A robotics club enters line-following contests and orders one or two robots a year, each for a single team. It needs a small wheeled robot that finds a black tape on a white floor and follows it without help. The team tunes the program between runs, through the nine-pin serial lead of its own computer. It practises for hours, so the robot gets pressed, bumped and stalled against table legs. Drive motors wear out. A member must be able to change one with hand tools, leaving the rest of the drive closed.

The robot runs indoors on dry, flat boards. Power comes from the club's 6 V supply, rated 6 A or more, over a light lead that trails behind.

The maker is a small prototype workshop. It has machining, sheet cutting, printing, bonding and an electronics bench, with catalogue suppliers and outside shops for moulding, casting, bending and plating.

| Need | Target or limit |
|---|---|
| Quantity | 2 a year |
| Course | black tape 19 mm wide on white; board joints up to 1 mm high |
| Tightest bend | 250 mm radius at the middle of the tape |
| Speed | 1 m/s on straights, 0.5 m/s in the tightest bend |
| Sight of the tape | up to 40 mm to either side of the robot's middle, without gaps |
| Size, set to run straight, without the supply lead | 350 x 190 x 200 mm (length, width, height) |
| Mass without the supply lead | 650 g |
| Power drawn | 14 W at most |
| Handling | 50 N pressed down on top by a hand or a plug |
| Blocked wheel, power on | no damage |
| Motor change | rest of the drive stays closed |

## Design

**1. What the course asks**

At 0.5 m/s in a 250 mm bend the tape turns at 0.5 / 0.25 = 2 rad/s, or 115 deg/s. I size the head's swing for at least that speed. I plan for 530 g, which weighs 5.2 N. The hardest static load is the 50 N hand, roughly ten times the robot's weight.

**2. One driven wheel that steers, with the sensors on the same head**

Three layouts compete, all with a wheelbase of 135 mm and a track of 137.6 mm.

- *Two driven rear wheels on one axle, steered front.* In the tightest bend the rear wheels run on radii of about 106 and 244 mm. A common axle would scrub at a speed ratio of 2.3, so it needs a differential.
- *Two motors and a castor.* This works, but steering then depends on holding two motor speeds in a changing ratio, and the whole robot must swing to move the sensors.
- *A driven front wheel on a swivelling head.* It needs one drive motor, and a hobby servo brings its own position control. The rear wheels run free. Only the head swings to find the tape.

I take the third. The head turns 60 degrees each way. At that angle the wheel runs on 135 / sin 60° = 156 mm, and the sensors, 117 mm ahead of it, follow a tape of √(156² + 117²) = 195 mm radius. The 250 mm bend needs only about 38 degrees.

The tyre touches the floor under the steering axis, so traction doesn't twist the head.

**3. Steering: the servo is also the bearing**

A standard servo stands upside down in the deck, with its ears against the underside.

- Turning the tyre on the spot takes about 2.6 N x 16 mm / 4 = 0.01 N m.
- Swinging some 60 g of sensor end at 110 mm up to 315 deg/s in 0.1 s takes about 0.04 N m.
- The servo is rated at 0.13 N m and stalls at 0.4 N m.

Traction of 2.35 N at the floor, 77 mm below the deck, tilts the servo with 0.18 N m about the deck's underside. I therefore choose a servo whose output runs on two ball bearings. A separate steering bearing would be stiffer, but it adds machined seats that must line up with the servo.

**4. Drive: 20:1 in two stages**

1 m/s on a 44 mm wheel is 434 rpm. A flat-sided 130 motor turns at 12,500 rpm unloaded. One stage of 20:1 from a 10-tooth pinion of module 0.5 would need a 100 mm gear, larger than the wheel. Stock gears of 10 to 40 and 10 to 50 teeth fit beside it.

- At its rated 0.7 mN m the motor gives 0.0007 x 20 x 0.85 / 0.022 = 0.54 N at the tyre. Rolling at an assumed 5% of the weight takes 0.26 N.
- At that torque, with the losses of bridge and leads, the wheel turns at about 480 rpm, or 1.1 m/s.
- At stall the tyre pushes with about 2.35 N. Half the weight on it gives about 2.6 N of grip at a friction of 1.

A blocked wheel puts up to 0.072 N m on the output gear, or 5.8 N on a tooth. That is about 19 MPa at the root of the nylon pinion; moist nylon yields at about 50. A self-resetting fuse trips at 0.6 A, while the stalled motor takes 0.85 A.

The steel axle overhangs its bush by 13.75 mm to the wheel's middle. A hand's 50 N plus the robot's own load gives 53 N x 13.75 mm on a 2.96 mm journal, or about 285 MPa. The set screw's flat, 12 mm from that middle, sees about 310 MPa. Hardened and tempered 42CrMo4 yields at about 900.

**5. Seeing the tape**

Eight reflective sensors sit in a shallow arc. The middle two are 10.2 mm apart and the others follow at 12.7 mm across the robot. Both steps are under 19 mm, so within the row the tape always covers a sensor. The outer ones lie 43 mm off centre.

Their faces are 4.4 mm above the floor, set by 5 mm pads under a board that hangs 7 mm below the sensor plate. Closer gives more signal but less room for joints and for the head's dip under braking.

**6. A frame of one sheet**

Deck, brackets, head plate, ribs and sensor plate are 3 mm HIPS. Thin aluminium would be stiffer, but each upright would then need a bend or an angle. HIPS joins with solvent cement in grooves 3.2 wide and 1 deep. The ribs are curved to reach down and forward from the head plate to the sensor plate.

A 3 mm disc between horn and head plate gives the horn's screws 6 mm of plastic. 

**7. Boards: stacked, not spread**

Three boards up to 73 x 79 mm need about 16,500 mm². The deck behind the servo offers roughly 120 x 90 mm, so they stack on M3 columns. The price is a higher centre of mass.

- The top board has the serial socket, supply terminal, main switch, 2.5 A fuse, reverse-supply guard and 5 V regulator.
- The middle one squares the sensor signals.
- The lowest drives motor and servo.

So far only the bare boards, their connectors and the main switch are modelled; the other parts must still be placed.

**8. Leads across the steering joint**

Sixty degrees each way needs no slip ring. Four ten-way ribbons pass over and beside the servo, and their folds give the slack. The motor's two wires rise through an 8 mm hole beside the servo. A tie on a rear column takes the pull of the supply lead.

**9. Making two a year**

No tooling pays at this volume, so the shapes suit general machines.

- *Sheet pieces:* routed, with any grooves on the side that faces up.
- *Gear housing and cover:* ABS, milled, each with its bearing and gear seats cut from one zero, since the centre distances carry only 0.05 mm of play.
- *Motor hood:* PA12, printed in powder, because it joins a sloping roof, a cheek and a tongue.
- *Drive axle and rim:* turned, with the flat milled.
- *Boards:* FR4, etched and drilled.
- *Bought:* servo, motor, gears, plastic bushes, tyre, connectors, columns, and 97 x 30 mm model-aircraft wheels. These run on 5 mm brass sleeves over an M4 rod, with 0.5 mm of end play.

**10. Assembly and service**

1. Fit the rod between its brackets and glue them into the deck.
2. Fill and close the gearbox; add motor, foam washer and hood.
3. Glue the head, screw on the horn, then fit gearbox and sensor board.
4. Screw in the servo and build the stack upward.
5. With the servo centred, push the head on straight. Its centre screw goes in from below, past the end of the axle, before the drive wheel is fitted.
6. Fit the drive wheel, plug in the leads and try their slack at both steering limits, then add the rear wheels.

To change a motor, unsolder its leads and the capacitor across its terminals, which blocks the hood, and take out the hood's two screws. The motor's seat is 6.2 mm and the pinion 6.0 mm, so both come out together. The new motor needs its own pinion pressed on; such a spare must still be listed.

**11. Check against the brief**

| Target | Verdict |
|---|---|
| 2 a year | met: no dedicated tooling |
| 250 mm bend | to be tested: the geometry gives 195 mm at full lock, but the ribbons' slack must allow it |
| 1 m/s straight | to be tested: 1.1 m/s calculated; drag of the supply lead is unknown |
| 0.5 m/s in the bend | to be tested: 115 of 315 deg/s used |
| Sight to 40 mm | met: outer sensors at 43 mm, no gap wider than the tape |
| 1 mm joints | to be tested: 4.4 mm at rest, about 2.3 mm left under hard braking, 1.4 mm with the rear wheels on a joint, before the next joint's 1 mm |
| 350 x 190 x 200 mm | met: 312 x 170 mm, and under 170 mm high over the looped leads |
| 650 g | to be tested: 530 g estimated |
| 14 W | to be tested: (0.85 + 1 + 0.3) A x 6 V = 12.9 W with both drives stalled, but losses and the 0.3 A are estimates; measure it |
| 50 N on top | not shown: drive axle calculates safe. Pressed at the top board's edge, the rear rod reaches about 320 MPa, the yield of class 4.8, so it must become 8.8. The deck's 12 MPa omits the notches at its holes, still to be worked out; servo bearings and glued joints need a press test |
| Blocked wheel | to be tested: teeth calculate safe; the fuse must trip before the motor overheats |
| Bumps, stalls at table legs | not shown: 0.27 J at 1 m/s must be worked out for ribs and servo gears; the servo's 1 A stall trips no fuse, so it needs a cut-off |
| Serial lead | not shown: nine-pin socket on the top board, but a level converter and a boot loader must still be specified |
| Motor change | open: gearbox stays closed, but the club must say whether a soldering iron counts as a hand tool |

These weak spots stay open. The deck's bending lowers the sensors by an estimated 1.2 to 2.1 mm under braking; a stiffener from servo to stack must be worked out. The high stack tips at an estimated 18 degrees, or 3.2 m/s² sideways, so the program must slow for bends. The drive has no encoder, so its speed varies with load; it needs one if the tightest bend is run near 0.9 m/s, where the robot tips.

design.py (build123d, millimetres) builds the pieces and their assembly, and ends with product, the parts list, where each made piece names the folder of its shop programs. Part 1 of 2:

FILE: design.py
import math

from build123d import *


# The robot drives toward -x. The steering axis is z; the head's sizes hold with the head straight.
STEER = 50
STEER_LIMIT = 60  # each way from straight
SHEET = 3
GROOVE_W, GROOVE_DEPTH = 3.2, 1  # housed and glued joints
M3_HOLE, M4_HOLE = 3.2, 4.2
WASHER_M3, WASHER_M4 = 0.5, 0.8
SPRING_M3, SPRING_M4 = 0.8, 1.2  # lock washers pressed flat, DIN 127 B and DIN 7980
NUT_M3, NUT_M4 = 2.4, 3.2
NUT_WASHER_D, NUT_WASHER_T = 8, 0.8  # captive under the servo's nuts; M3 on the sheet takes 0.15 N m
SLEEVE_D, SLEEVE_BORE, SLEEVE_HOLE = 5, 4.1, 5.05  # brass sleeves for M4, and their holes
GRID = 2.54

# Deck
DECK_TOP = 80
DECK_UNDER = DECK_TOP - SHEET
DECK_HALF = 47
DECK_SHOULDER = 80  # where the sides begin to narrow
DECK_REAR = 158
DECK_SIDE_R, DECK_NOSE_R = 178, 22
DECK_CORNER_R = 5
LEAD_HOLE, LEAD_HOLE_AT = 8, (0, -16)
SPARE_HOLE, SPARE_HOLE_AT = 3, (132, -39)
WINDOW_PLAY, WINDOW_R = 0.5, 1.6
NOTCH = (5, 4.4)  # lets the servo's lead through

# Standard hobby servo: holes on 49.5 x 10, spline 5.9 with 25 teeth
SERVO_L, SERVO_W = 40.4, 20
SERVO_EARS, SERVO_EAR_T = 54.5, 2.5
SERVO_PITCH, SERVO_HOLE = (49.5, 10), 4.4
SERVO_GEAR_SIDE, SERVO_MOTOR_SIDE = 10, 26.7  # the case on each side of the ears' seat; the ears lie under the deck
SERVO_NOSE = 10.1  # from the output to the nearer end
SERVO_MID = SERVO_L / 2 - SERVO_NOSE
SERVO_COLLAR_D, SERVO_COLLAR_H = 13, 1.6
SERVO_LEAD_IN = 4  # from the case's floor to the lead
SPLINE_D, SPLINE_H, SPLINE_TEETH = 5.9, 3.8, 25
SPLINE_END = SERVO_GEAR_SIDE + SERVO_COLLAR_H + SPLINE_H
HORN_D, HORN_T, HORN_FLOOR = 21, 2, 1.2
HORN_FACE = SPLINE_END + HORN_FLOOR
HORN_CIRCLE = 15  # four screws
HORN_ACCESS = 7  # for the centre screw
TAPPING_PILOT, TAPPING_HOLE = 1.7, 2.4  # for 2.2 screws

# Rear axle and wheels
WHEELBASE = 135
TYRE_D, TYRE_W, TYRE_SHOULDER = 97, 30, 18
TYRE_STRETCH = 0.4  # every tyre's bore is so much under its seat
AXLE_Z = TYRE_D / 2
AXLE_L = 170  # M4 rod
BRACKET_Y = 43.5
BRACKET_AHEAD = 25
BRACKET_BEHIND, BRACKET_FOOT, BRACKET_R = 17, 10, 10
AXLE_SLEEVE_L = 10
HUB_D, HUB_W, HUB_FLANGE = 36.4, 25, 2
HUB_WAIST_D = 28
HUB_RIM_D, HUB_DISH_D, HUB_DISH = 34, 20, 2.5
HUB_RECESS_D, HUB_RECESS = 11, 3.75
HUB_BORE = 5.1  # for a 5 mm axle
HUB_POCKETS, HUB_POCKET_R, HUB_RIB = 8, (6.5, 9.7), 1.4
HUB_POCKET_DEPTH, HUB_POCKET_CORNER = 6, 0.3
WHEEL_JOURNAL_L = 18  # a sleeve that keeps the hub off the rod's thread and leaves it 0.5 of end play
HUB_END = WHEEL_JOURNAL_L / 2
TRACK = 2 * (BRACKET_Y + SHEET / 2 + 2 * WASHER_M4 + NUT_M4 + AXLE_SLEEVE_L + HUB_END)

# Head
HEAD_TOP = DECK_UNDER - HORN_FACE - SHEET
HEAD_UNDER = HEAD_TOP - SHEET
HEAD_FRONT, HEAD_HALF, HEAD_CORNER_R = -25, 40, 4
HEAD_REAR = 35
HEAD_BOLT_Y = -22.5
HEAD_BOLT_X = (-12, 27)
STUD_L, STUD_PROUD = 16, 7  # over the head plate; each nut bears on a sleeve in the plate, and this on the stud's insert
INSERT_D, INSERT_L, INSERT_HOLE = 5, 8, 9.5
RIB_Y = 36.5
RIB_TOE, RIB_HEEL = -105, -62
RIB_BACK_R, RIB_TOE_R, RIB_BELLY_R = 110, 19, 80
BEAD_W, BEAD_H = 4.5, 3  # glue round each rib's foot
PLATE_TOP = 27
PLATE_FRONT, PLATE_REAR, PLATE_HALF = -128.5, -74.5, 58
PLATE_FLAT, PLATE_SWEEP_R, PLATE_CORNER_R, PLATE_REAR_R = 11.5, 68, 16, 2
PLATE_SCREWS = [(-96.5, -51), (-96.5, 51)]
PLATE_HOLE, PLATE_HOLES = 4, [(-80, 15), (-80, 0), (-80, -30)]

# Drive. Its own frame: origin on the axle under the steering axis, x to the rear, y up, z to the left.
DRIVE_D, DRIVE_W = 44, 16
RIM_D, RIM_LIP_D, RIM_LIP = 33, 36, 1.5
RIM_RECESS_D, RIM_RECESS = 26, 6
RIM_BOSS_D, RIM_BOSS_END, SET_SCREW_Z = 16, 13, 10
MODULE, PINION_TEETH, IDLER_TEETH, OUTPUT_TEETH = 0.5, 10, 40, 50  # stock gears
BACKLASH, MESH_PLAY = 0.05, 0.05  # off each tooth; on each centre distance
FIRST_STAGE, SECOND_STAGE = IDLER_TEETH / PINION_TEETH, OUTPUT_TEETH / PINION_TEETH
RATIO = FIRST_STAGE * SECOND_STAGE
MOTOR_CENTRES, AXLE_CENTRES = (MODULE * (PINION_TEETH + teeth) / 2 + MESH_PLAY for teeth in (IDLER_TEETH, OUTPUT_TEETH))
MOTOR_AT = (17, 4.5)
MOTOR_REACH, MOTOR_ANGLE = math.hypot(*MOTOR_AT), math.degrees(math.atan2(MOTOR_AT[1], MOTOR_AT[0]))
IDLER_SWING = math.degrees(math.acos((AXLE_CENTRES**2 + MOTOR_REACH**2 - MOTOR_CENTRES**2) / (2 * AXLE_CENTRES * MOTOR_REACH)))
IDLER_AT = tuple(PolarLocations(AXLE_CENTRES, 1, MOTOR_ANGLE + IDLER_SWING).locations[0].position)[:2]
COVER_Z, BOX_Z, BOX_FLOOR_Z, PINION_FLOOR_Z, BOX_END_Z, MOTOR_Z = 14, 18, 28.5, 33.5, 33, 36
BOX_TOP = HEAD_UNDER - DRIVE_D / 2
BOX_FRONT, BOX_REAR, BOX_AXLE_R = -18, 33.5, 16
BOX_FRONT_R, BOX_REAR_R = 15, 9
BOX_STEP_X = 4  # ahead of this the housing is thinner, to clear the rib
GEAR_ROOMS = [((0, 0), 13.8), (IDLER_AT, 11.3), (MOTOR_AT, 4.2)]  # centre and radius
ROOM_CUSP_R = 1.5  # where two rooms meet
COVER_SCREWS = [(-13, 16), (23.5, 19), (28, 2)]
DOWELS, DOWEL_D, DOWEL_L, DOWEL_DEPTH = [(-14, 10.5), (27, 13)], 2.5, 8, 5.5  # ISO 2338; they locate the cover
HOOD_SCREWS = [(30, 9), (30, 20)]
PILOT_DEPTH = 8
REAM_STOCK, REAM_SHORT = 0.2, 0.6  # a blind seat is drilled so much narrower and deeper than it is reamed
RUN_PLAY, PRESS, SOFT_PRESS = 0.04, 0.03, 0.08  # off the shaft; on a bought pin; on a turned seat in plastics
KNURL = 0.1  # the depth of the straight knurl under the output gear
SLIP = 0.02  # on a reamed hole that takes a bought pin
BUSH_D, BUSH_L, BUSH_FLANGE_D, BUSH_FLANGE, BUSH_LEAD_IN = 4.5, 5, 7.5, 0.75, 0.5  # stock bushes, flanges inward
END_PLAY = 0.2  # between each flange and the axle's collar or the gear's hub
GEAR_W, OUTPUT_L, OUTPUT_HUB_D = 3, 7, 8
JOURNAL_D, SEAT_D, COLLAR_D = 3, 4, 5.5  # drive axle
AXLE_FROM, AXLE_TO, AXLE_TAPER = 4, 32.5, 1  # it ends short of the steering axis, and lets a driver pass to the horn's screw
COLLAR_Z = BOX_Z + BUSH_FLANGE + END_PLAY
OUTPUT_Z = BOX_FLOOR_Z - BUSH_FLANGE - END_PLAY - OUTPUT_L
SEAT_END_Z = OUTPUT_Z + OUTPUT_L - 0.5
FLAT_L, FLAT_DEPTH = 4, 0.4
PIN_D, PIN_L, PIN_Z, PIN_PLAY = 2, 16, 16.1, 0.1  # ISO 2338, shut in between housing and cover
IDLER_L, IDLER_PINION_L, IDLER_HUB_D, IDLER_BORE = 10, 6.5, 4, 2.1
IDLER_Z = (BOX_Z + BOX_FLOOR_Z - IDLER_L) / 2
PINION_Z, PINION_L = 24.5, 8
LEAD_IN = 0.3

# Motor, size 130, and its hood
MOTOR_D, MOTOR_FLATS, MOTOR_CAN, MOTOR_CAP = 20.1, 15.1, 20, 5
MOTOR_BOSS_D, MOTOR_BOSS_H, MOTOR_SHAFT_D, MOTOR_SHAFT_L = 6.1, 1.6, 2, 9
MOTOR_REAR_BOSS_D, MOTOR_REAR_BOSS_H = 10, 2.3
MOTOR_SEAT_D = MOTOR_BOSS_D + 0.1  # takes bosses of up to 6.15, and lets the pinion through
MOTOR_TAB_Y, MOTOR_TAB_L = 7.8, 3
MOTOR_END = MOTOR_CAN + MOTOR_CAP
MOTOR_PLAY = 0.2
MOTOR_OHMS = 6
CUSHION_D, CUSHION_FREE, CUSHION_T = 14, 2, 1.3  # a foam washer that the hood squeezes against the motor's cap
HOOD_ROOT, HOOD_TIP, HOOD_SKIRT = 23, 11.5, 7  # heights above the motor's axis
HOOD_WALL, HOOD_FLANGE = 2, 3
DISC_D, DISC_T, DISC_LEAD = 6.5, 2.4, 0.5  # ceramic capacitors

# Boards. The stack's boards have their origin in the middle of the four columns.
STACK_X = 114.5
COLUMN_X, COLUMN_Y = 32, 35
BOARD_L, BOARD_W, BOARD_T, BOARD_R = 73, 79, 1.6, 1.5
DRIVER_T, DRIVER_REAR = 2, 26.5
DRIVER_POST = (14, 10)  # ahead of the rear axle
FOOT_H, FRONT_POST_H, SHORT_POST_H, TOP_POST_H = 5, 18, 6, 18
REAR_POST_H = FOOT_H + DRIVER_T + FRONT_POST_H
DRIVER_Z = DECK_TOP + FOOT_H
INTERFACE_Z = DECK_TOP + REAR_POST_H + SHORT_POST_H
CONTROLLER_Z = INTERFACE_Z + BOARD_T + SPRING_M3 + TOP_POST_H
POST_FLATS, POST_THREAD = 5.5, 8
TIE_Z, TIE_BUNDLE = 94, 9.4  # holds the supply lead to the right rear column
TIE_W, TIE_T, TIE_HEAD = 2.5, 1, (5, 3.6, 4.7)
SENSOR_DROP, SENSOR_INSET = 7, 2  # the sensor board under the plate, and inside its outline
SENSOR_BOARD_Z = PLATE_TOP - SHEET - SENSOR_DROP - BOARD_T
SENSOR_SIZE, SENSOR_H, SENSOR_LEG, SENSOR_LEG_L = 7, 6, 0.45, 7  # CNY70
SENSOR_PAD_D, SENSOR_PAD_H = 7, 5  # each sensor is soldered tight down on a pad, its face 4.4 over the floor
SENSOR_STEPS = [(-46, 2), (-45, 7), (-43, 12), (-41, 17)]  # in steps of the grid, mirrored
SENSORS = sorted(((i * GRID, side * j * GRID) for i, j in SENSOR_STEPS for side in (-1, 1)), key=lambda p: p[1])
PERFORATED = (2, 9)
RIBBON_X, RIBBON_Y = -81, (-39, -19, 19, 39)
RIBBON_PORTS = (3, 0, 2, 1)  # the ribbons cross: for each, from the left, its ten pins of the strip, whose tracks put the sensors back in order
PORT_KEYS = (2, 4, 6, 8)  # of each ten, the pin that is pulled; a peg blocks that hole of its plug

# Connectors: reference: (kind, x, y, angle) of the middle of their pins
CONTROLLER_PLUGS = {"J1": ("terminal", 16, 25, 180), "J2": ("serial", -12, 30.4, 180), "J3": ("port", 2.5, 21.5, 0),
                    "J4": ("angled", 24.5, -20.9, 0), "J5": ("angled", 24.5, 0, 0), "J6": ("angled", 24.5, 20.9, 0),
                    "J7": ("upright", -31, -20.5, 0), "J8": ("wafer", -32, -2, 90), "J9": ("upright", 10, -33, 90),
                    "SW1": ("switch", 13.5, 6, 0)}
INTERFACE_PLUGS = {"J1": ("strip", -21, 0, 180), "J2": ("angled", 24.5, -10, 0), "J3": ("upright", 10, -31, 90)}  # J2
DRIVER_PLUGS = {"J1": ("wafer", 14, -6, -90), "J2": ("upright", -8, -18, 0), "J3": ("motor", -23, -24, -90), "J4": ("servo", -31, -5, 0)}
SENSOR_PLUGS = {f"J{k + 1}": ("transition", RIBBON_X, y, 0) for k, y in enumerate(RIBBON_Y)}
PIN_W, PIN_HOLE, PIN_TAIL, CONTACT_GRIP = 0.64, 1, 3, 0.04
HEADER_L, HEADER_W, HEADER_H, HEADER_FLOOR, HEADER_SETBACK = 20.3, 8.9, 8.9, 2.4, 3.1  # IEC 60603-13, ten ways
PLUG_L, PLUG_W, PLUG_H, PLUG_SLOT = 17.3, 6, 11, 8.9
STRIP_SETBACK, HOUSING_L, PIN_REACH = 5.3, 14, 6
WAFER_PITCH, WAFER_H, WAFER_FLOOR, WAFER_MATED = 2.5, 7, 2, 9.8  # XH
WAFER_SETBACK, WAFER_PIN_Z = 2.2, 3.4  # of the one that lies on its side
TERMINAL_PITCH, TERMINAL_FRONT, TERMINAL_BACK, TERMINAL_H, TERMINAL_MOUTH = 5.08, 4, 3.6, 13, 3.6
SERIAL_W, SERIAL_H, SERIAL_FACE, SERIAL_SCREWS = 30.8, 12.5, 9.1, 25  # DE-9
SWITCH_SIZE, SWITCH_TRAVEL, SWITCH_PITCH = (12.7, 6.9, 8), 4, 4.7
TRANSITION_SIZE, TRANSITION_SLOT = (6, 18, 5.5), 3.6
CORE = 1.27  # ribbon pitch

UP = (Align.CENTER, Align.CENTER, Align.MIN)
DOWN = (Align.CENTER, Align.CENTER, Align.MAX)
HEAD = Location((0, 0, 0), (0, 0, STEER))
DRIVE = HEAD * Location((0, 0, DRIVE_D / 2), (90, 0, 0))
MOTOR = DRIVE * Location((*MOTOR_AT, MOTOR_Z))
SERVO = Location((0, 0, DECK_UNDER), (180, 0, 0))
FLIP = Location((0, 0, 0), (180, 0, 0))
COLUMNS = [(sx * COLUMN_X, sy * COLUMN_Y) for sx in (-1, 1) for sy in (-1, 1)]  # the front pair first
SERVO_SCREWS = [(SERVO_MID + sx * SERVO_PITCH[0] / 2, sy * SERVO_PITCH[1] / 2) for sx in (-1, 1) for sy in (-1, 1)]
HORN_SCREWS = [tuple(p.position)[:2] for p in PolarLocations(HORN_CIRCLE / 2, 4)]
DECK_SCREWS = [(STACK_X + x, y) for x, y in (*COLUMNS, DRIVER_POST)]
RIB_H = HEAD_UNDER - PLATE_TOP + 2 * GROOVE_DEPTH
RIB_TAIL = RIB_HEEL + math.sqrt(RIB_BELLY_R**2 - (RIB_BELLY_R - RIB_H) ** 2)
GROOVE_RUNOUT = 5


def towards(centre, other, radius):
    """The point of a circle that lies toward another point: where two arcs meet without a kink."""
    return Vector(centre) + (Vector(other) - Vector(centre)).normalized() * radius


# ---------------------------------------------------------------- routed sheet


def deck_outline():
    side = (DECK_SHOULDER, DECK_HALF - DECK_SIDE_R)
    nose = (DECK_SHOULDER - math.sqrt((DECK_SIDE_R - DECK_NOSE_R) ** 2 - side[1] ** 2), 0)
    meet = towards(side, nose, DECK_SIDE_R)
    with BuildSketch() as outline:
        with BuildLine():
            Polyline((DECK_SHOULDER, DECK_HALF), (DECK_REAR, DECK_HALF), (DECK_REAR, -DECK_HALF), (DECK_SHOULDER, -DECK_HALF))
            RadiusArc(meet, (DECK_SHOULDER, DECK_HALF), DECK_SIDE_R)
            RadiusArc((DECK_SHOULDER, -DECK_HALF), (meet.X, -meet.Y), DECK_SIDE_R)
            RadiusArc((meet.X, -meet.Y), meet, DECK_NOSE_R)
        make_face()
        fillet(outline.vertices().group_by(Axis.X)[-1], DECK_CORNER_R)
    return outline.sketch


def servo_window():
    with BuildSketch() as window:
        with Locations((SERVO_MID, 0)):
            RectangleRounded(SERVO_L + WINDOW_PLAY, SERVO_W + WINDOW_PLAY, WINDOW_R)
        with Locations((-SERVO_NOSE, 0)):
            RectangleRounded(*NOTCH, WINDOW_R)
    return window.sketch


def grooves(x0, x1, y):
    """A left and a right groove for pieces of sheet that stand from x0 to x1."""
    with BuildSketch() as slots:
        with Locations(((x0 + x1) / 2, -y), ((x0 + x1) / 2, y)):
            SlotCenterToCenter(x1 - x0, GROOVE_W)
    return slots.sketch


def deck_grooves():
    return grooves(WHEELBASE - BRACKET_AHEAD, WHEELBASE + BRACKET_BEHIND, BRACKET_Y)


def make_deck():
    with BuildPart() as deck:
        with BuildSketch():
            add(deck_outline())
            add(servo_window(), mode=Mode.SUBTRACT)
        extrude(amount=SHEET)
        with Locations(*SERVO_SCREWS, *DECK_SCREWS):
            Hole(M3_HOLE / 2)
        with Locations(LEAD_HOLE_AT):
            Hole(LEAD_HOLE / 2)
        with Locations(SPARE_HOLE_AT):
            Hole(SPARE_HOLE / 2)
        extrude(deck_grooves(), GROOVE_DEPTH, dir=(0, 0, 1), mode=Mode.SUBTRACT)
    return deck.part


def bracket_outline():
    top = DECK_UNDER + GROOVE_DEPTH - AXLE_Z
    with BuildSketch() as outline:
        Polygon((-BRACKET_BEHIND, -BRACKET_FOOT), (BRACKET_BEHIND, -BRACKET_FOOT), (BRACKET_BEHIND, top), (-BRACKET_AHEAD, top), align=None)
        fillet(outline.vertices().group_by(Axis.Y)[0], BRACKET_R)
    return outline.sketch


def make_axle_bracket():
    with BuildPart() as bracket:
        extrude(bracket_outline(), SHEET, dir=(0, 0, 1))
        Hole(M4_HOLE / 2)
    return bracket.part


def make_horn_disc():
    with BuildPart() as disc:
        Cylinder(HORN_D / 2, SHEET, align=UP)
        Hole(HORN_ACCESS / 2)
        with Locations(*HORN_SCREWS):
            Hole(TAPPING_PILOT / 2)
    return disc.part


def head_outline():
    with BuildSketch() as outline:
        with Locations(((HEAD_FRONT + HEAD_REAR) / 2, 0)):
            RectangleRounded(HEAD_REAR - HEAD_FRONT, 2 * HEAD_HALF, HEAD_CORNER_R)
    return outline.sketch


def head_grooves():
    return grooves(HEAD_FRONT - GROOVE_RUNOUT, RIB_TAIL, RIB_Y)


def make_head_plate():
    with BuildPart() as plate:
        extrude(head_outline(), SHEET)
        Hole(HORN_ACCESS / 2)
        with Locations(*HORN_SCREWS):
            Hole(TAPPING_PILOT / 2)
        with Locations(*[(x, HEAD_BOLT_Y) for x in HEAD_BOLT_X]):
            Hole(SLEEVE_HOLE / 2)
        extrude(head_grooves(), GROOVE_DEPTH, dir=(0, 0, 1), mode=Mode.SUBTRACT)
    return plate.part


def rib_outline():
    toe = (RIB_TOE + RIB_TOE_R, 0)
    back = (toe[0] + math.sqrt((RIB_BACK_R - RIB_TOE_R) ** 2 - (RIB_BACK_R - RIB_H) ** 2), RIB_H - RIB_BACK_R)
    meet = towards(back, toe, RIB_BACK_R)
    with BuildSketch() as outline:
        with BuildLine():
            Line((RIB_TOE, 0), (RIB_HEEL, 0))
            RadiusArc((RIB_HEEL, 0), (RIB_TAIL, RIB_H), -RIB_BELLY_R)
            Line((RIB_TAIL, RIB_H), (back[0], RIB_H))
            RadiusArc((back[0], RIB_H), meet, -RIB_BACK_R)
            RadiusArc(meet, (RIB_TOE, 0), -RIB_TOE_R)
        make_face()
    return outline.sketch


def make_rib():
    with BuildPart() as rib:
        extrude(rib_outline(), SHEET, dir=(0, 0, 1))
    return rib.part


def plate_outline():
    sweep_at = (PLATE_FRONT + PLATE_SWEEP_R, PLATE_FLAT)
    corner_y = PLATE_HALF - PLATE_CORNER_R
    corner = (sweep_at[0] - math.sqrt((PLATE_SWEEP_R - PLATE_CORNER_R) ** 2 - (corner_y - PLATE_FLAT) ** 2), corner_y)
    meet = towards(sweep_at, corner, PLATE_SWEEP_R)
    with BuildSketch() as outline:
        with BuildLine():
            Polyline((corner[0], -PLATE_HALF), (PLATE_REAR, -PLATE_HALF), (PLATE_REAR, PLATE_HALF), (corner[0], PLATE_HALF))
            for side in (-1, 1):
                RadiusArc((corner[0], side * PLATE_HALF), (meet.X, side * meet.Y), -side * PLATE_CORNER_R)
                RadiusArc((meet.X, side * meet.Y), (PLATE_FRONT, side * PLATE_FLAT), -side * PLATE_SWEEP_R)
            Line((PLATE_FRONT, PLATE_FLAT), (PLATE_FRONT, -PLATE_FLAT))
        make_face()
        fillet(outline.vertices().group_by(Axis.X)[-1], PLATE_REAR_R)
    return outline.sketch


def plate_grooves():
    return grooves(RIB_TOE, PLATE_REAR + GROOVE_RUNOUT, RIB_Y)


def make_sensor_plate():
    with BuildPart() as plate:
        extrude(plate_outline(), SHEET, dir=(0, 0, -1))
        with Locations(*PLATE_SCREWS):
            Hole(M3_HOLE / 2)
        with Locations(*PLATE_HOLES):
            Hole(PLATE_HOLE / 2)
        extrude(plate_grooves(), GROOVE_DEPTH, dir=(0, 0, -1), mode=Mode.SUBTRACT)
    return plate.part


def make_glue_fillet():
    run = PLATE_REAR - RIB_TOE - 2 * BEAD_W
    with BuildPart() as bead:  # origin at the rib's toe
        for rise, width in ((0, BEAD_W), (BEAD_H / 3, BEAD_W / 2.5), (BEAD_H, BEAD_W / 10)):
            with BuildSketch(Plane.XY.offset(rise)):
                with Locations((run / 2 + SHEET / 2, 0)):
                    SlotCenterToCenter(run, SHEET + 2 * width)
        loft(ruled=True)
        with BuildSketch(Plane.XZ):
            with Locations((-RIB_TOE, -GROOVE_DEPTH)):
                add(rib_outline())
        extrude(amount=SHEET / 2, both=True, mode=Mode.SUBTRACT)
    return bead.part


# ---------------------------------------------------------------- rear wheels


def hub_pocket():
    """One of the pockets between the hub's ribs, on the x axis."""
    with BuildSketch() as pocket:
        Circle(HUB_POCKET_R[1])
        Circle(HUB_POCKET_R[0], mode=Mode.SUBTRACT)
        half = math.pi / HUB_POCKETS
        apex = HUB_RIB / 2 / math.sin(half)
        Polygon((apex, 0), (apex + HUB_D, -HUB_D * math.tan(half)), (apex + HUB_D, HUB_D * math.tan(half)), align=None, mode=Mode.INTERSECT)
        fillet(pocket.vertices().filter_by(lambda v: abs(v.Y) > 1), HUB_POCKET_CORNER)
    return pocket.sketch


def make_rear_hub():
    face, floor = HUB_W / 2, HUB_W / 2 - HUB_RECESS
    half = [(HUB_WAIST_D / 2, face - HUB_FLANGE), (HUB_D / 2, face - HUB_FLANGE), (HUB_D / 2, face), (HUB_RIM_D / 2, face),
            (HUB_DISH_D / 2, face - HUB_DISH), (HUB_RECESS_D / 2, face - HUB_DISH), (HUB_RECESS_D / 2, floor),
            (HUB_BORE / 2 + LEAD_IN, floor), (HUB_BORE / 2, floor - LEAD_IN)]
    with BuildPart() as hub:
        with BuildSketch(Plane.XZ) as section:
            Polygon(*half, *[(r, -z) for r, z in reversed(half)], align=None)
            fillet(section.vertices().group_by(Axis.X)[-1].filter_by(lambda v: abs(v.Y) > face - 1), HUB_FLANGE / 2)
        revolve(axis=Axis.Z)
        for side in (-1, 1):
            with BuildSketch(Plane.XY.offset(side * face)):
                with PolarLocations(0, HUB_POCKETS):
                    add(hub_pocket())
            extrude(amount=HUB_POCKET_DEPTH, dir=(0, 0, -side), mode=Mode.SUBTRACT)
    return hub.part


def make_rear_tyre():
    seat = HUB_W - 2 * HUB_FLANGE
    with BuildPart() as tyre:
        with BuildSketch(Plane.XZ):
            with Locations((TYRE_D / 2 - TYRE_SHOULDER, 0)):
                Ellipse(TYRE_SHOULDER, TYRE_W / 2)
            Rectangle(HUB_D + 0.2, TYRE_W, mode=Mode.SUBTRACT)
            with Locations(((HUB_WAIST_D - TYRE_STRETCH) / 2, 0)):
                Rectangle(HUB_D / 2 - HUB_WAIST_D / 2 + 1, seat, align=(Align.MIN, Align.CENTER))
        revolve(axis=Axis.Z)
    return tyre.part


# ---------------------------------------------------------------- drive


def gear_outline(teeth):
    """Involute teeth of 20 degrees, the first on the x axis."""
    alpha = math.radians(20)
    pitch = MODULE * teeth / 2
    base, root, tip = pitch * math.cos(alpha), pitch - 1.25 * MODULE, pitch + MODULE
    involute = lambda a: math.tan(a) - a
    thick = (MODULE * math.pi / 2 - BACKLASH) / (2 * pitch)
    half = lambda r: thick + involute(alpha) - involute(math.acos(min(base / r, 1)))
    at = lambda r, a: (r * math.cos(a), r * math.sin(a))
    start = max(base, root)
    radii = [start + (tip - start) * k / 4 for k in range(5)]
    with BuildSketch() as outline:
        with BuildLine():
            for k in range(teeth):
                a, step = 2 * math.pi * k / teeth, 2 * math.pi / teeth
                for side in (-1, 1):
                    Spline(*[at(r, a + side * half(r)) for r in radii])
                    if root < base:
                        Line(at(root, a + side * half(base)), at(base, a + side * half(base)))
                RadiusArc(at(tip, a - half(tip)), at(tip, a + half(tip)), -tip)
                RadiusArc(at(root, a + half(start)), at(root, a + step - half(start)), -root)
        make_face()
    return outline.sketch


def bore(part, d):
    """A through bore on the z axis, with a lead-in at each end."""
    Hole(d / 2)
    chamfer(part.edges().filter_by(GeomType.CIRCLE).filter_by(lambda e: abs(e.radius - d / 2) < 0.001 and e.is_closed), LEAD_IN)


def lead_in(part, d, z):
    """Chamfers the mouths of the holes of diameter d at the height z."""
    chamfer(part.edges().filter_by(GeomType.CIRCLE).filter_by(lambda e: abs(e.radius - d / 2) < 0.001 and abs(e.arc_center.Z - z) < 0.001), LEAD_IN)


def drill_size(d):
    """The drill that goes before a reamer."""
    return round(d - REAM_STOCK, 1)


def seats(part, rows):
    """Reamed holes along z, each row: diameter, places, z of the mouth, z of the end, whether it goes through."""
    for d, places, mouth, end, through in rows:
        with Locations(*[(x, y, mouth) for x, y in places]):
            Cylinder(d / 2, abs(end - mouth), align=UP if end > mouth else DOWN, mode=Mode.SUBTRACT)
            if not through:
                Cylinder(drill_size(d) / 2, abs(end - mouth) + REAM_SHORT, align=UP if end > mouth else DOWN, mode=Mode.SUBTRACT)
    for d, mouth in dict.fromkeys((d, mouth) for d, places, mouth, end, through in rows):
        lead_in(part, d, mouth)


def make_motor_pinion():
    with BuildPart() as pinion:
        extrude(gear_outline(PINION_TEETH), PINION_L, dir=(0, 0, 1))
        bore(pinion, MOTOR_SHAFT_D - PRESS)
    return pinion.part


def make_idler_gear():
    """A pinion and a wheel in one. The wheel has a tooth on the x axis, and the pinion is turned to meet the output gear."""
    with BuildPart() as gear:
        with BuildSketch():
            add(gear_outline(PINION_TEETH), rotation=IDLER_PINION_TURN - IDLER_WHEEL_TURN)
        extrude(amount=IDLER_PINION_L)
        with BuildSketch(Plane.XY.offset(IDLER_PINION_L)):
            add(gear_outline(IDLER_TEETH))
        extrude(amount=GEAR_W)
        with Locations((0, 0, IDLER_PINION_L)):
            Cylinder(IDLER_HUB_D / 2, IDLER_L - IDLER_PINION_L, align=UP)
        bore(gear, IDLER_BORE)
    return gear.part


def make_output_gear():
    with BuildPart() as gear:
        extrude(gear_outline(OUTPUT_TEETH), GEAR_W, dir=(0, 0, 1))
        Cylinder(OUTPUT_HUB_D / 2, OUTPUT_L, align=UP)
        bore(gear, SEAT_D)
    return gear.part


def make_drive_axle():
    journal, seat = (JOURNAL_D - RUN_PLAY) / 2, (SEAT_D + SOFT_PRESS) / 2
    with BuildPart() as axle:
        with BuildSketch(Plane.XZ):
            Polygon((0, AXLE_FROM), (journal - LEAD_IN, AXLE_FROM), (journal, AXLE_FROM + AXLE_TAPER), (journal, COLLAR_Z),
                    (COLLAR_D / 2, COLLAR_Z), (COLLAR_D / 2, OUTPUT_Z), (seat, OUTPUT_Z), (seat, SEAT_END_Z - LEAD_IN),
                    (seat - LEAD_IN, SEAT_END_Z), (journal, SEAT_END_Z), (journal, AXLE_TO - LEAD_IN),
                    (journal - LEAD_IN, AXLE_TO), (0, AXLE_TO), align=None)
        revolve(axis=Axis.Z)
        with Locations((-journal, 0, SET_SCREW_Z)):  # flat for the set screw
            Box(2 * FLAT_DEPTH, JOURNAL_D, FLAT_L, mode=Mode.SUBTRACT)
    return axle.part


def make_bush():
    with BuildPart() as bush:
        with Locations((0, 0, BUSH_FLANGE - BUSH_L)):
            Cylinder(BUSH_D / 2, BUSH_L, align=UP)
        chamfer(bush.edges().filter_by(GeomType.CIRCLE).sort_by(Axis.Z)[0], BUSH_LEAD_IN, BUSH_LEAD_IN * math.tan(math.radians(30)),
                reference=bush.faces().filter_by(GeomType.CYLINDER)[0])
        Cylinder(BUSH_FLANGE_D / 2, BUSH_FLANGE, align=UP)
        Cylinder(JOURNAL_D / 2, 3 * BUSH_L, mode=Mode.SUBTRACT)
        rims = bush.edges().filter_by(GeomType.CIRCLE).group_by(Axis.Z)[-1].sort_by(SortBy.RADIUS)
        chamfer(rims[0], 0.3 * BUSH_FLANGE)
        fillet(rims[-1], 0.2 * BUSH_FLANGE)
    return bush.part


def make_drive_rim():
    face = DRIVE_W / 2
    with BuildPart() as rim:
        with BuildSketch(Plane.XZ):
            Polygon((0, RIM_RECESS - face), (RIM_RECESS_D / 2, RIM_RECESS - face), (RIM_RECESS_D / 2, -face), (RIM_LIP_D / 2, -face),
                    (RIM_LIP_D / 2, RIM_LIP - face), (RIM_D / 2, RIM_LIP - face), (RIM_D / 2, face - RIM_LIP),
                    (RIM_LIP_D / 2, face - RIM_LIP), (RIM_LIP_D / 2, face), (RIM_BOSS_D / 2, face),
                    (RIM_BOSS_D / 2, RIM_BOSS_END), (0, RIM_BOSS_END), align=None)
        revolve(axis=Axis.Z)
        seats(rim, [(JOURNAL_D, [(0, 0)], RIM_BOSS_END, AXLE_FROM + REAM_SHORT, False)])  # the axle's end stops on the floor
        with Locations(Location((0, 0, SET_SCREW_Z), (0, -90, 0))):  # M3
            Cylinder(1.5, RIM_BOSS_D / 2, align=UP, mode=Mode.SUBTRACT)
    return rim.part


def make_drive_tyre():
    with BuildPart() as tyre:
        Cylinder(DRIVE_D / 2, DRIVE_W)
        fillet(tyre.edges().filter_by(GeomType.CIRCLE), RIM_LIP)
        Hole((RIM_D - TYRE_STRETCH) / 2)
        for side in (-1, 1):
            with Locations((0, 0, side * DRIVE_W / 2)):
                Cylinder(RIM_LIP_D / 2, 2 * RIM_LIP, mode=Mode.SUBTRACT)
    return tyre.part


def box_outline():
    with BuildSketch() as outline:
        Polygon((BOX_FRONT, BOX_TOP), (BOX_FRONT, -BOX_AXLE_R), (0, -BOX_AXLE_R), (BOX_REAR, MOTOR_AT[1] - MOTOR_D / 2), (BOX_REAR, BOX_TOP), align=None)
        fillet(outline.vertices().sort_by_distance((BOX_FRONT, -BOX_AXLE_R))[0], BOX_FRONT_R)
        fillet(outline.vertices().sort_by_distance((0, -BOX_AXLE_R))[0], BOX_AXLE_R)
        fillet(outline.vertices().sort_by_distance((BOX_REAR, -BOX_AXLE_R))[0], BOX_REAR_R)
    return outline.sketch


def gear_room():
    with BuildSketch() as room:
        for centre, radius in GEAR_ROOMS:
            with Locations(centre):
                Circle(radius)
        fillet(room.vertices().filter_by(lambda v: sum(abs(math.dist(tuple(v)[:2], c) - r) < 0.01 for c, r in GEAR_ROOMS) > 1), ROOM_CUSP_R)
    return room.sketch


def motor_outline(more=0):
    with BuildSketch() as outline:
        Circle(MOTOR_D / 2 + more)
        Rectangle(MOTOR_FLATS + 2 * more, 2 * MOTOR_D, mode=Mode.INTERSECT)
    return outline.sketch


HOUSING_SEATS = [(BUSH_D, [(0, 0)], BOX_FLOOR_Z, BOX_END_Z, True), (PIN_D + SLIP, [IDLER_AT], BOX_FLOOR_Z, PIN_Z + PIN_L + PIN_PLAY, False),
                 (MOTOR_SEAT_D, [MOTOR_AT], PINION_FLOOR_Z, MOTOR_Z, True), (DOWEL_D - PRESS, DOWELS, BOX_Z, BOX_Z + DOWEL_DEPTH, False)]
COVER_SEATS = [(BUSH_D, [(0, 0)], BOX_Z, COVER_Z, True), (PIN_D + SLIP, [IDLER_AT], BOX_Z, PIN_Z - PIN_PLAY, False), (DOWEL_D + SLIP, DOWELS, BOX_Z, COVER_Z, True)]


def make_gear_housing():
    with BuildPart() as housing:
        with BuildSketch(Plane.XY.offset(BOX_Z)):
            add(box_outline())
        extrude(amount=MOTOR_Z - BOX_Z)
        with Locations((BOX_STEP_X, 0, BOX_END_Z)):
            Box(2 * BOX_TOP, 2 * BOX_TOP, MOTOR_Z - BOX_END_Z, align=(Align.MAX, Align.CENTER, Align.MIN), mode=Mode.SUBTRACT)
        with BuildSketch(Plane.XY.offset(BOX_Z)):
            add(gear_room())
        extrude(amount=BOX_FLOOR_Z - BOX_Z, mode=Mode.SUBTRACT)
        with Locations((*MOTOR_AT, BOX_Z)):
            Cylinder(GEAR_ROOMS[-1][1], PINION_FLOOR_Z - BOX_Z, align=UP, mode=Mode.SUBTRACT)
        seats(housing, HOUSING_SEATS)
        lead_in(housing, MOTOR_SEAT_D, MOTOR_Z)
        with Locations(*[Location((x, BOX_TOP, -HEAD_BOLT_Y), (90, 0, 0)) for x in HEAD_BOLT_X]):
            Cylinder(INSERT_D / 2, INSERT_HOLE, align=UP, mode=Mode.SUBTRACT)
        with Locations(*[(*at, BOX_Z) for at in COVER_SCREWS]):
            Cylinder(TAPPING_PILOT / 2, PILOT_DEPTH, align=UP, mode=Mode.SUBTRACT)
        with Locations(*[(*at, MOTOR_Z) for at in HOOD_SCREWS]):
            Cylinder(TAPPING_PILOT / 2, PILOT_DEPTH, align=DOWN, mode=Mode.SUBTRACT)
    return housing.part


def make_gear_cover():
    with BuildPart() as cover:
        with BuildSketch(Plane.XY.offset(COVER_Z)):
            add(box_outline())
        extrude(amount=BOX_Z - COVER_Z)
        seats(cover, COVER_SEATS)
        with Locations(*COVER_SCREWS):
            Hole(TAPPING_HOLE / 2)
    return cover.part


def make_motor_hood():
    """Origin in the middle of the motor's front face."""
    side, tongue = MOTOR_FLATS / 2 + MOTOR_PLAY, MOTOR_END + CUSHION_T
    with BuildPart() as hood:
        with BuildSketch(Plane.YZ.offset(-side)):
            Polygon((HOOD_SKIRT, 0), (HOOD_ROOT, 0), (HOOD_TIP, MOTOR_END), (HOOD_SKIRT, MOTOR_END), align=None)
        extrude(amount=2 * side + HOOD_WALL)
        with Locations((side, 0)):  # cheek behind the motor, and flange
            Box(HOOD_WALL, 2 * HOOD_SKIRT, tongue + HOOD_WALL, align=(Align.MIN, Align.CENTER, Align.MIN))
            Box(BOX_REAR - MOTOR_AT[0] - side, HOOD_ROOT, HOOD_FLANGE, align=Align.MIN)
        extrude(motor_outline(MOTOR_PLAY), MOTOR_END, dir=(0, 0, 1), mode=Mode.SUBTRACT)
        with BuildSketch(Plane.XY.offset(tongue)):  # tongue that rings the rear boss and presses the motor on its seat
            Circle(CUSHION_D / 2)
            Rectangle(side, CUSHION_D, align=(Align.MIN, Align.CENTER))
            Circle(MOTOR_REAR_BOSS_D / 2 + MOTOR_PLAY, mode=Mode.SUBTRACT)
        extrude(amount=HOOD_WALL)
        lead_in(hood, MOTOR_REAR_BOSS_D + 2 * MOTOR_PLAY, tongue)
        with Locations(*[(x - MOTOR_AT[0], y - MOTOR_AT[1]) for x, y in HOOD_SCREWS]):
            Hole(TAPPING_HOLE / 2)
    return hood.part


# ---------------------------------------------------------------- boards


def pins(kind):
    """A connector's pins about their middle."""
    rows = lambda nx, ny, dx=GRID: [((i - (nx - 1) / 2) * dx, ((ny - 1) / 2 - j) * GRID) for j in range(ny) for i in range(nx)]
    return {"upright": rows(2, 5), "angled": rows(2, 5), "transition": rows(2, 5), "strip": rows(2, 20), "servo": rows(1, 3),
            "sensor": rows(2, 2), "wafer": rows(4, 1, WAFER_PITCH), "port": rows(5, 1, WAFER_PITCH), "motor": rows(2, 1, WAFER_PITCH),
            "terminal": rows(2, 1, TERMINAL_PITCH), "switch": rows(3, 1, SWITCH_PITCH),
            "serial": [(2.77 * (2 - k), 1.42) for k in range(5)] + [(2.77 * (1.5 - k), -1.42) for k in range(4)]}[kind]


def pin_holes(plugs):
    with BuildSketch() as holes:
        for kind, x, y, angle in plugs:
            with Locations(Location((x, y), angle)):
                with Locations(*pins(kind)):
                    Circle({"terminal": 1.3, "switch": 1.6}.get(kind, PIN_HOLE) / 2)
    return holes.sketch


def stack_outline(rear=BOARD_L / 2):
    with BuildSketch() as outline:
        with Locations((-BOARD_L / 2, 0)):
            RectangleRounded(BOARD_L / 2 + rear, BOARD_W, BOARD_R, align=(Align.MIN, Align.CENTER))
    return outline.sketch


def board(outline, thickness, screws, plugs, perforations=()):
    with BuildPart() as laminate:
        with BuildSketch():
            add(outline)
            with Locations(*screws):
                Circle(M3_HOLE / 2, mode=Mode.SUBTRACT)
            add(pin_holes(plugs), mode=Mode.SUBTRACT)
            if perforations:
                with Locations(*perforations):
                    Circle(PIN_HOLE / 2, mode=Mode.SUBTRACT)
        extrude(amount=thickness)
    return laminate.part


def make_controller_board():
    kind, x, y, angle = CONTROLLER_PLUGS["J2"]
    locks = [(x + side * SERIAL_SCREWS / 2, y) for side in (-1, 1)]  # for the serial socket's feet
    return board(stack_outline(), BOARD_T, [*COLUMNS, *locks], CONTROLLER_PLUGS.values())


def make_interface_board():
    return board(stack_outline(), BOARD_T, COLUMNS, INTERFACE_PLUGS.values())


def make_driver_board():
    return board(stack_outline(DRIVER_REAR), DRIVER_T, [*COLUMNS[:2], DRIVER_POST], DRIVER_PLUGS.values())


def sensor_outline():
    with BuildSketch() as outline:
        add(plate_outline())
        offset(amount=-SENSOR_INSET, kind=Kind.INTERSECTION)
    return outline.sketch


def perforations():
    face = sensor_outline().face()
    rim = face.outer_wire()
    grid = [((i + 0.5) * GRID, (j + 0.5) * GRID) for i in range(-51, -40) for j in range(-23, 23)]
    return [p for p in grid if face.is_inside((*p, 0)) and PERFORATED[0] < rim.distance_to((*p, 0)) < PERFORATED[1]
            and min(math.dist(p, sensor) for sensor in SENSORS) > GRID]


def make_sensor_board():
    sensors = [("sensor", x, y, 0) for x, y in SENSORS]
    return board(sensor_outline(), BOARD_T, PLATE_SCREWS, [*SENSOR_PLUGS.values(), *sensors], perforations())


# ---------------------------------------------------------------- bought units


def make_servo_case():
    """The ears' seat lies on z = 0 and the output points to +z."""
    with BuildPart() as case:
        with Locations((SERVO_MID, 0, -SERVO_MOTOR_SIDE)):
            Box(SERVO_L, SERVO_W, SERVO_GEAR_SIDE + SERVO_MOTOR_SIDE, align=UP)
        fillet(case.edges().filter_by(Axis.Z), 1.2)
        for z in (-2, 6 - SERVO_MOTOR_SIDE):  # seams between gear cap, middle and floor
            with BuildSketch(Plane.XY.offset(z)):
                with Locations((SERVO_MID, 0)):
                    Rectangle(SERVO_L + 1, SERVO_W + 1)
                    RectangleRounded(SERVO_L - 0.5, SERVO_W - 0.5, 1, mode=Mode.SUBTRACT)
            extrude(amount=0.25, mode=Mode.SUBTRACT)
        with BuildSketch():
            with Locations((SERVO_MID, 0)):
                RectangleRounded(SERVO_EARS, SERVO_W, 1.6)
            with Locations(*SERVO_SCREWS):
                Circle(SERVO_HOLE / 2, mode=Mode.SUBTRACT)
        extrude(amount=SERVO_EAR_T)
        with Locations((0, 0, SERVO_GEAR_SIDE)):
            Cylinder(SERVO_COLLAR_D / 2, SERVO_COLLAR_H, align=UP)
        with Locations((8, 0, SERVO_GEAR_SIDE)):
            Cylinder(5, SERVO_COLLAR_H, align=UP)
        with Locations((0, 0, SERVO_GEAR_SIDE + SERVO_COLLAR_H)):
            Hole(SPLINE_D / 2 + 0.05, 6)
        with Locations((-SERVO_NOSE, 0, SERVO_LEAD_IN - SERVO_MOTOR_SIDE)):  # where the lead comes out
            Box(3, 4.5, 1.9, mode=Mode.SUBTRACT)
        with Locations((SERVO_MID, 0, -SERVO_MOTOR_SIDE)):  # the four screws that clamp the case
            with GridLocations(SERVO_L - 5, SERVO_W - 5, 2, 2):
                Cylinder(1.9, 1.5, align=UP, mode=Mode.SUBTRACT)
                Cylinder(1.6, 1.5, align=UP)
                Box(2, 0.5, 1.4, mode=Mode.SUBTRACT)
                Box(0.5, 2, 1.4, mode=Mode.SUBTRACT)
    return case.part


def make_servo_output():
    with BuildPart() as output:
        with Locations((0, 0, SPLINE_END)):
            Cylinder(SPLINE_D / 2, SPLINE_H + 6, align=DOWN)
            with PolarLocations(SPLINE_D / 2, SPLINE_TEETH):
                Box(0.6, 0.3, SPLINE_H - 0.4, align=DOWN, mode=Mode.SUBTRACT)
            Hole(1.5, 6)  # M3
    return output.part


def make_servo_horn():
    with BuildPart() as horn:
        with Locations((0, 0, HORN_FACE)):
            Cylinder(HORN_D / 2, HORN_T, align=DOWN)
            Cylinder(SPLINE_D / 2 + 1.5, HORN_FLOOR + SPLINE_H - 0.5, align=DOWN)
        with BuildSketch(Plane.XY.offset(SPLINE_END)):
            Circle(SPLINE_D / 2)
            with PolarLocations(SPLINE_D / 2, SPLINE_TEETH):
                Rectangle(0.5, 0.26, mode=Mode.SUBTRACT)
        extrude(amount=-SPLINE_H, mode=Mode.SUBTRACT)
        Hole(M3_HOLE / 2)
        with Locations(*HORN_SCREWS):
            Hole(TAPPING_HOLE / 2)
    return horn.part


def make_motor_can():
    """The front face lies on z = 0 and the shaft points to -z."""
    with BuildPart() as can:
        extrude(motor_outline(), MOTOR_CAN)
        fillet(can.faces().sort_by(Axis.Z)[0].edges(), 0.9)
        Cylinder(MOTOR_BOSS_D / 2, MOTOR_BOSS_H, align=DOWN)
        Cylinder(MOTOR_SHAFT_D / 2 + 0.02, 2 * MOTOR_CAN, mode=Mode.SUBTRACT)
        with Locations((0, 0, 7)):  # lances that hold the magnets
            with GridLocations(MOTOR_FLATS, 6, 2, 2):
                Box(1.2, 1.4, 7, mode=Mode.SUBTRACT)
        with Locations((0, 0, 10.5)):
            with GridLocations(MOTOR_FLATS, 0, 2, 1):
                Box(1.2, 6, 0.6, mode=Mode.SUBTRACT)
    return can.part


def make_motor_cap():
    with BuildPart() as cap:
        with BuildSketch(Plane.XY.offset(MOTOR_CAN)):
            add(motor_outline(-0.3))
        extrude(amount=MOTOR_CAP)
        with Locations((0, 0, MOTOR_END)):
            Cylinder(MOTOR_REAR_BOSS_D / 2, MOTOR_REAR_BOSS_H, align=UP)
            with GridLocations(0, 2 * MOTOR_TAB_Y, 1, 2):  # terminals
                Box(2, 0.4, MOTOR_TAB_L, align=UP)
    return cap.part


def make_motor_shaft():
    with BuildPart() as shaft:
        with Locations((0, 0, -MOTOR_SHAFT_L)):
            Cylinder(MOTOR_SHAFT_D / 2, MOTOR_SHAFT_L + MOTOR_CAN - 0.2, align=UP)
        chamfer(shaft.edges().group_by(Axis.Z)[0], 0.2)
    return shaft.part


def disc_capacitor(centre, normal, legs):
    """A ceramic disc with its legs bent to where they are soldered, in the motor's frame."""
    with BuildPart() as capacitor:
        with Locations(Plane(centre, z_dir=normal)):
            Cylinder(DISC_D / 2, DISC_T)
        fillet(capacitor.edges().filter_by(GeomType.CIRCLE), DISC_T / 2 - 0.1)
        for leg in legs:
            with BuildLine() as wire:
                FilletPolyline(*leg, radius=0.6)
            with BuildSketch(Plane(leg[0], z_dir=wire.line % 0)):
                Circle(DISC_LEAD / 2)
            sweep(path=wire.line)
    return capacitor.part


CAN_SKIN = MOTOR_FLATS / 2 + DISC_LEAD / 2  # a leg lying on the can's flat
TAB_SKIN = MOTOR_TAB_Y + 0.2 + DISC_LEAD / 2  # a leg lying on a terminal
TAB_Z = MOTOR_END + MOTOR_TAB_L - 0.6


def make_front_capacitor():
    x = -MOTOR_FLATS / 2 - DISC_T / 2 - 0.3
    return disc_capacitor((x, 2.5, 18), (1, 0, 0), [[(x, 1, 17), (x, -2.5, 17), (-CAN_SKIN, -4, 17), (-CAN_SKIN, -6, 17)],
                                                    [(x, 1, 19.5), (x, -TAB_SKIN, 19.5), (x, -TAB_SKIN, TAB_Z), (0.5, -TAB_SKIN, TAB_Z)]])


def make_top_capacitor():
    """Across both terminals; the front one lies between a terminal and the can."""
    z = MOTOR_END + MOTOR_TAB_L + 1
    return disc_capacitor((4, 14, z), (0, 0, 1), [[(2.5, 13, z), (2.5, 11, z), (2.5, TAB_SKIN, TAB_Z), (-0.5, TAB_SKIN, TAB_Z)],
                                                  [(5, 13, z), (5, -TAB_SKIN, z), (3, -TAB_SKIN, TAB_Z - 1), (-0.5, -TAB_SKIN, TAB_Z - 1)]])


def make_sensor():
    """The windows look to +z."""
    with BuildPart() as sensor:
        Box(SENSOR_SIZE, SENSOR_SIZE, SENSOR_H, align=UP)
        chamfer(sensor.edges().filter_by(Axis.Z), 0.4)
        with Locations((0, 0, SENSOR_H)):
            with GridLocations(2.8, 0, 2, 1):
                Hole(1.1, 0.6)
        with Locations(*pins("sensor")):
            Box(SENSOR_LEG, SENSOR_LEG, SENSOR_LEG_L, align=DOWN)  # 2.8 apart, sprung to the grid
    return sensor.part


def make_sensor_pad():
    with BuildPart() as pad:
        Cylinder(SENSOR_PAD_D / 2, SENSOR_PAD_H, align=UP)
        with Locations(*pins("sensor")):
            Hole(PIN_HOLE / 2)
    return pad.part


def tails(kind, above=0):
    with Locations(*[(x, y, -PIN_TAIL) for x, y in pins(kind)]):
        Box(PIN_W, PIN_W, PIN_TAIL + above, align=UP)


def contacts(places, depth):
    with Locations(*places):
        Box(PIN_W - CONTACT_GRIP, PIN_W, 2 * depth, mode=Mode.SUBTRACT)


def make_ribbon_transition():
    with BuildPart() as transition:
        Box(*TRANSITION_SIZE, align=UP)
        with Locations((TRANSITION_SIZE[0] / 2, 0, TRANSITION_SLOT)):
            Box(TRANSITION_SIZE[0], 10 * CORE + 0.2, CORE + 0.2, mode=Mode.SUBTRACT)
        tails("transition")
    return transition.part


def shroud():
    """The box of a ten-way header, open to +z, with its keyway toward -x."""
    with BuildPart() as box:
        Box(HEADER_W, HEADER_L, HEADER_H, align=UP)
        with Locations((0, 0, HEADER_FLOOR)):
            Box(PLUG_W + 0.4, PLUG_L + 0.4, HEADER_H, align=UP, mode=Mode.SUBTRACT)
        with Locations((-HEADER_W / 2, 0, HEADER_FLOOR)):
            Box(HEADER_W / 2, 4.2, HEADER_H, align=UP, mode=Mode.SUBTRACT)
    return box.part


ANGLED = Location((HEADER_SETBACK, 0, HEADER_W / 2), (0, 90, 0))  # the box of a right-angle header

def make_upright_header():
    with BuildPart() as header:
        add(shroud())
        tails("upright", HEADER_H - 0.5)
    return header.part


def bent_pins(places, middle, reach):
    """Pins that rise from the board and turn to +x, in two rows about the height middle."""
    for x, y in places:
        with Locations((x, y, -PIN_TAIL)):
            Box(PIN_W, PIN_W, PIN_TAIL + middle - x + PIN_W / 2, align=UP)
        with Locations((x, y, middle - x)):
            Box(reach - x, PIN_W, PIN_W, align=(Align.MIN, Align.CENTER, Align.CENTER))


def make_angled_pins():
    with BuildPart() as row:
        bent_pins(pins("angled"), HEADER_W / 2, HEADER_SETBACK + HEADER_H - 0.5)
    return row.part


def make_angled_header():
    with BuildPart() as header:
        with Locations(ANGLED):
            add(shroud())
        add(make_angled_pins(), mode=Mode.SUBTRACT)
    return header.part


def make_ribbon_plug():
    with BuildPart() as plug:
        Box(PLUG_W, PLUG_L, PLUG_H, align=UP)
        chamfer(plug.edges().group_by(Axis.Z)[0], LEAD_IN)
        with Locations((-PLUG_W / 2, 0, 1)):  # key
            Box(2, 3.6, 5, align=UP)
        with Locations((0, 0, PLUG_SLOT)):
            Box(PLUG_W, 10 * CORE + 0.2, CORE + 0.2, mode=Mode.SUBTRACT)
        contacts(pins("upright"), 6.5)
    return plug.part


def make_pin_strip():
    pulled = [10 * port + key for port, key in enumerate(PORT_KEYS)]
    with BuildPart() as strip:
        with Locations((STRIP_SETBACK, 0, 0)):
            Box(GRID, 20 * GRID, 2 * GRID, align=(Align.MAX, Align.CENTER, Align.MIN))
        bent_pins([at for number, at in enumerate(pins("strip"), 1) if number not in pulled], GRID, STRIP_SETBACK + PIN_REACH)
    return strip.part


def crimp_housing(kind, nx, ny):
    with BuildPart() as housing:
        Box(nx * GRID, ny * GRID - 0.1, HOUSING_L, align=UP)
        contacts(pins(kind), HOUSING_L)
        with Locations(*[(x, y, HOUSING_L) for x, y in pins(kind)]):  # the wires' way in
            Box(1.8, 1.8, HOUSING_L - PIN_REACH, align=DOWN, mode=Mode.SUBTRACT)
        with Locations(*[(math.copysign(nx * GRID / 2, x), y, 4) for x, y in pins(kind)]):  # latch windows
            Box(0.6, 1.4, 2.5, mode=Mode.SUBTRACT)
    return housing.part


def make_crimp_housing():
    return crimp_housing("upright", 2, 5)


def make_polarising_peg():
    with BuildPart() as peg:
        Box(PIN_W, PIN_W, PIN_REACH, align=UP)
    return peg.part


def make_servo_plug():
    return crimp_housing("servo", 1, 3)


def make_servo_header():
    with BuildPart() as header:
        Box(GRID, 3 * GRID, GRID, align=UP)
        with Locations(*pins("servo")):
            Box(PIN_W, PIN_W, GRID, align=UP, mode=Mode.SUBTRACT)
    return header.part


def make_header_pin():
    with BuildPart() as pin:
        with Locations((0, 0, -PIN_TAIL)):
            Box(PIN_W, PIN_W, PIN_TAIL + GRID + PIN_REACH, align=UP)
    return pin.part


def wafer_box(kind):
    """Open to +z, with its keyways toward +y."""
    poles = pins(kind)
    with BuildPart() as box:
        with Locations((0, -0.5)):
            Box((len(poles) + 1) * WAFER_PITCH, 5.8, WAFER_H, align=UP)
        with Locations((0, -0.5, WAFER_FLOOR)):
            Box((len(poles) + 0.4) * WAFER_PITCH, 4.3, WAFER_H, align=UP, mode=Mode.SUBTRACT)
        with Locations(*[(x, 2, WAFER_FLOOR) for x, y in (poles[0], poles[-1])]):
            Box(1.2, 2, WAFER_H, align=UP, mode=Mode.SUBTRACT)
    return box.part


def make_wafer(kind="wafer"):
    with BuildPart() as wafer:
        add(wafer_box(kind))
        tails(kind, WAFER_H - 0.5)
    return wafer.part


LYING = Location((0, -WAFER_SETBACK, WAFER_PIN_Z), (90, 0, 0))  # the box of a side-entry wafer, open to -y


def make_motor_wafer():
    with BuildPart() as wafer:
        with Locations(LYING):
            add(wafer_box("motor"))
        with GridLocations(2.6 * WAFER_PITCH, 0, 2, 1):  # feet
            Box(0.4 * WAFER_PITCH, 2 * WAFER_SETBACK, WAFER_PIN_Z, align=UP)
        tails("motor", WAFER_PIN_Z + PIN_W / 2)
        with Locations(*[(x, y, WAFER_PIN_Z) for x, y in pins("motor")]):
            Box(PIN_W, WAFER_SETBACK + WAFER_H - 0.5, PIN_W, align=(Align.CENTER, Align.MAX, Align.CENTER))
    return wafer.part


def make_wafer_plug(kind):
    high, poles = WAFER_MATED - WAFER_FLOOR, pins(kind)
    with BuildPart() as plug:
        with Locations((0, -0.5)):
            Box((len(poles) + 0.3) * WAFER_PITCH, 4.1, high, align=UP)
        with Locations(*[(x, 1.5) for x, y in (poles[0], poles[-1])]):  # keys
            Box(0.9, 1.6, high, align=UP)
        contacts(poles, 4.8)
        with Locations(*[(x, y, high) for x, y in poles]):
            Box(1.9, 1.9, 4, mode=Mode.SUBTRACT)
    return plug.part


def make_terminal_block():
    """The wires enter from -y."""
    with BuildPart() as housing:
        with BuildSketch(Plane.YZ):
            Polygon((-TERMINAL_FRONT, 0), (TERMINAL_BACK, 0), (TERMINAL_BACK, 6.4), (TERMINAL_BACK - 0.4, TERMINAL_H),
                    (1.4 - TERMINAL_FRONT, TERMINAL_H), (-TERMINAL_FRONT, 6.4), align=None)
        extrude(amount=TERMINAL_PITCH, both=True)
        with Locations(*pins("terminal")):
            with Locations((0, -TERMINAL_FRONT, 1.2)):
                Box(3.8, TERMINAL_FRONT + 2.4, 5.2, align=(Align.CENTER, Align.MIN, Align.MIN), mode=Mode.SUBTRACT)
            with Locations((0, 0, 6)):
                Cylinder(1.9, TERMINAL_H, align=UP, mode=Mode.SUBTRACT)
            Cylinder(0.55, 4, mode=Mode.SUBTRACT)
    return housing.part


def make_terminal_clamps():
    """Two cages, each closed by a screw."""
    with BuildPart() as clamps:
        with Locations(*pins("terminal")):
            with Locations((0, 0, 1.2)):
                Box(3.8, 4.8, 5.2, align=UP)
                Cylinder(0.5, PIN_TAIL + 1.2, align=DOWN)
            with Locations((0, 0, TERMINAL_MOUTH)):
                Box(2.4, 6, 2.6, mode=Mode.SUBTRACT)
            with Locations((0, 0, 6.4)):
                Cylinder(1.8, 2.4, align=UP)
            with Locations((0, 0, 8.8)):
                Box(4, 0.6, 1.6, mode=Mode.SUBTRACT)
    return clamps.part


def make_serial_socket():
    """The mouth looks to -y."""
    with BuildPart() as body:
        with Locations((0, -SERIAL_FACE, 0)):
            Box(SERIAL_W, 2.5, SERIAL_H, align=(Align.CENTER, Align.MIN, Align.MIN))
            Box(SERIAL_W, 12.3, 2.5, align=(Align.CENTER, Align.MIN, Align.MIN))
            Box(18, 12.3, SERIAL_H - 1.5, align=(Align.CENTER, Align.MIN, Align.MIN))
        fillet(body.edges().filter_by(Axis.Y).group_by(Axis.Z)[-1], 1)
        chamfer(body.edges().filter_by(Axis.X).filter_by(lambda e: e.center().Z > 8).sort_by(Axis.Y)[-1], 3)
        with BuildSketch(Plane.XZ.offset(SERIAL_FACE)):
            with Locations((0, SERIAL_H / 2)):
                add(d_shape(-0.4))
                with Locations(*pins("serial")):
                    Circle(0.55, mode=Mode.SUBTRACT)
        extrude(amount=6.2)
        tails("serial")
    return body.part


def d_shape(more):
    with BuildSketch() as shape:
        Trapezoid(17.4 + 2 * more, 7.9 + 2 * more, 80, rotation=180)
        fillet(shape.vertices(), 2.4 + more)
    return shape.sketch


def make_serial_shell():
    face = Plane.XZ.offset(SERIAL_FACE).shift_origin((0, -SERIAL_FACE, SERIAL_H / 2))
    with BuildPart() as shell:
        with BuildSketch(face):
            RectangleRounded(SERIAL_W, SERIAL_H, 1)
        extrude(amount=0.5)
        with BuildSketch(face):
            add(d_shape(0))
        extrude(amount=6)
        with BuildSketch(face):  # jack posts
            with GridLocations(SERIAL_SCREWS, 0, 2, 1):
                RegularPolygon(2.4, 6, major_radius=False)
                Circle(1.4, mode=Mode.SUBTRACT)
        extrude(amount=5.3)
        with BuildSketch(face):
            add(d_shape(-0.4))
        extrude(amount=6, mode=Mode.SUBTRACT)
    return shell.part


def make_main_switch():
    with BuildPart() as body:
        Box(*SWITCH_SIZE, align=UP)
        with Locations((0, 0, SWITCH_SIZE[2])):
            Box(2 * SWITCH_TRAVEL + 0.2, 3.2, 2, mode=Mode.SUBTRACT)
        with Locations(*pins("switch")):
            Box(1.2, 0.4, PIN_TAIL, align=DOWN)
    return body.part


def make_switch_lever():
    with BuildPart() as lever:
        with Locations((-SWITCH_TRAVEL / 2, 0, SWITCH_SIZE[2] - 0.95)):
            Box(SWITCH_TRAVEL, 3, 5, align=UP)
    return lever.part


# ---------------------------------------------------------------- standard parts


def shank(part, d, length):
    Cylinder(d / 2, length, align=DOWN)
    chamfer(part.edges().group_by(Axis.Z)[0], 0.12 * d)
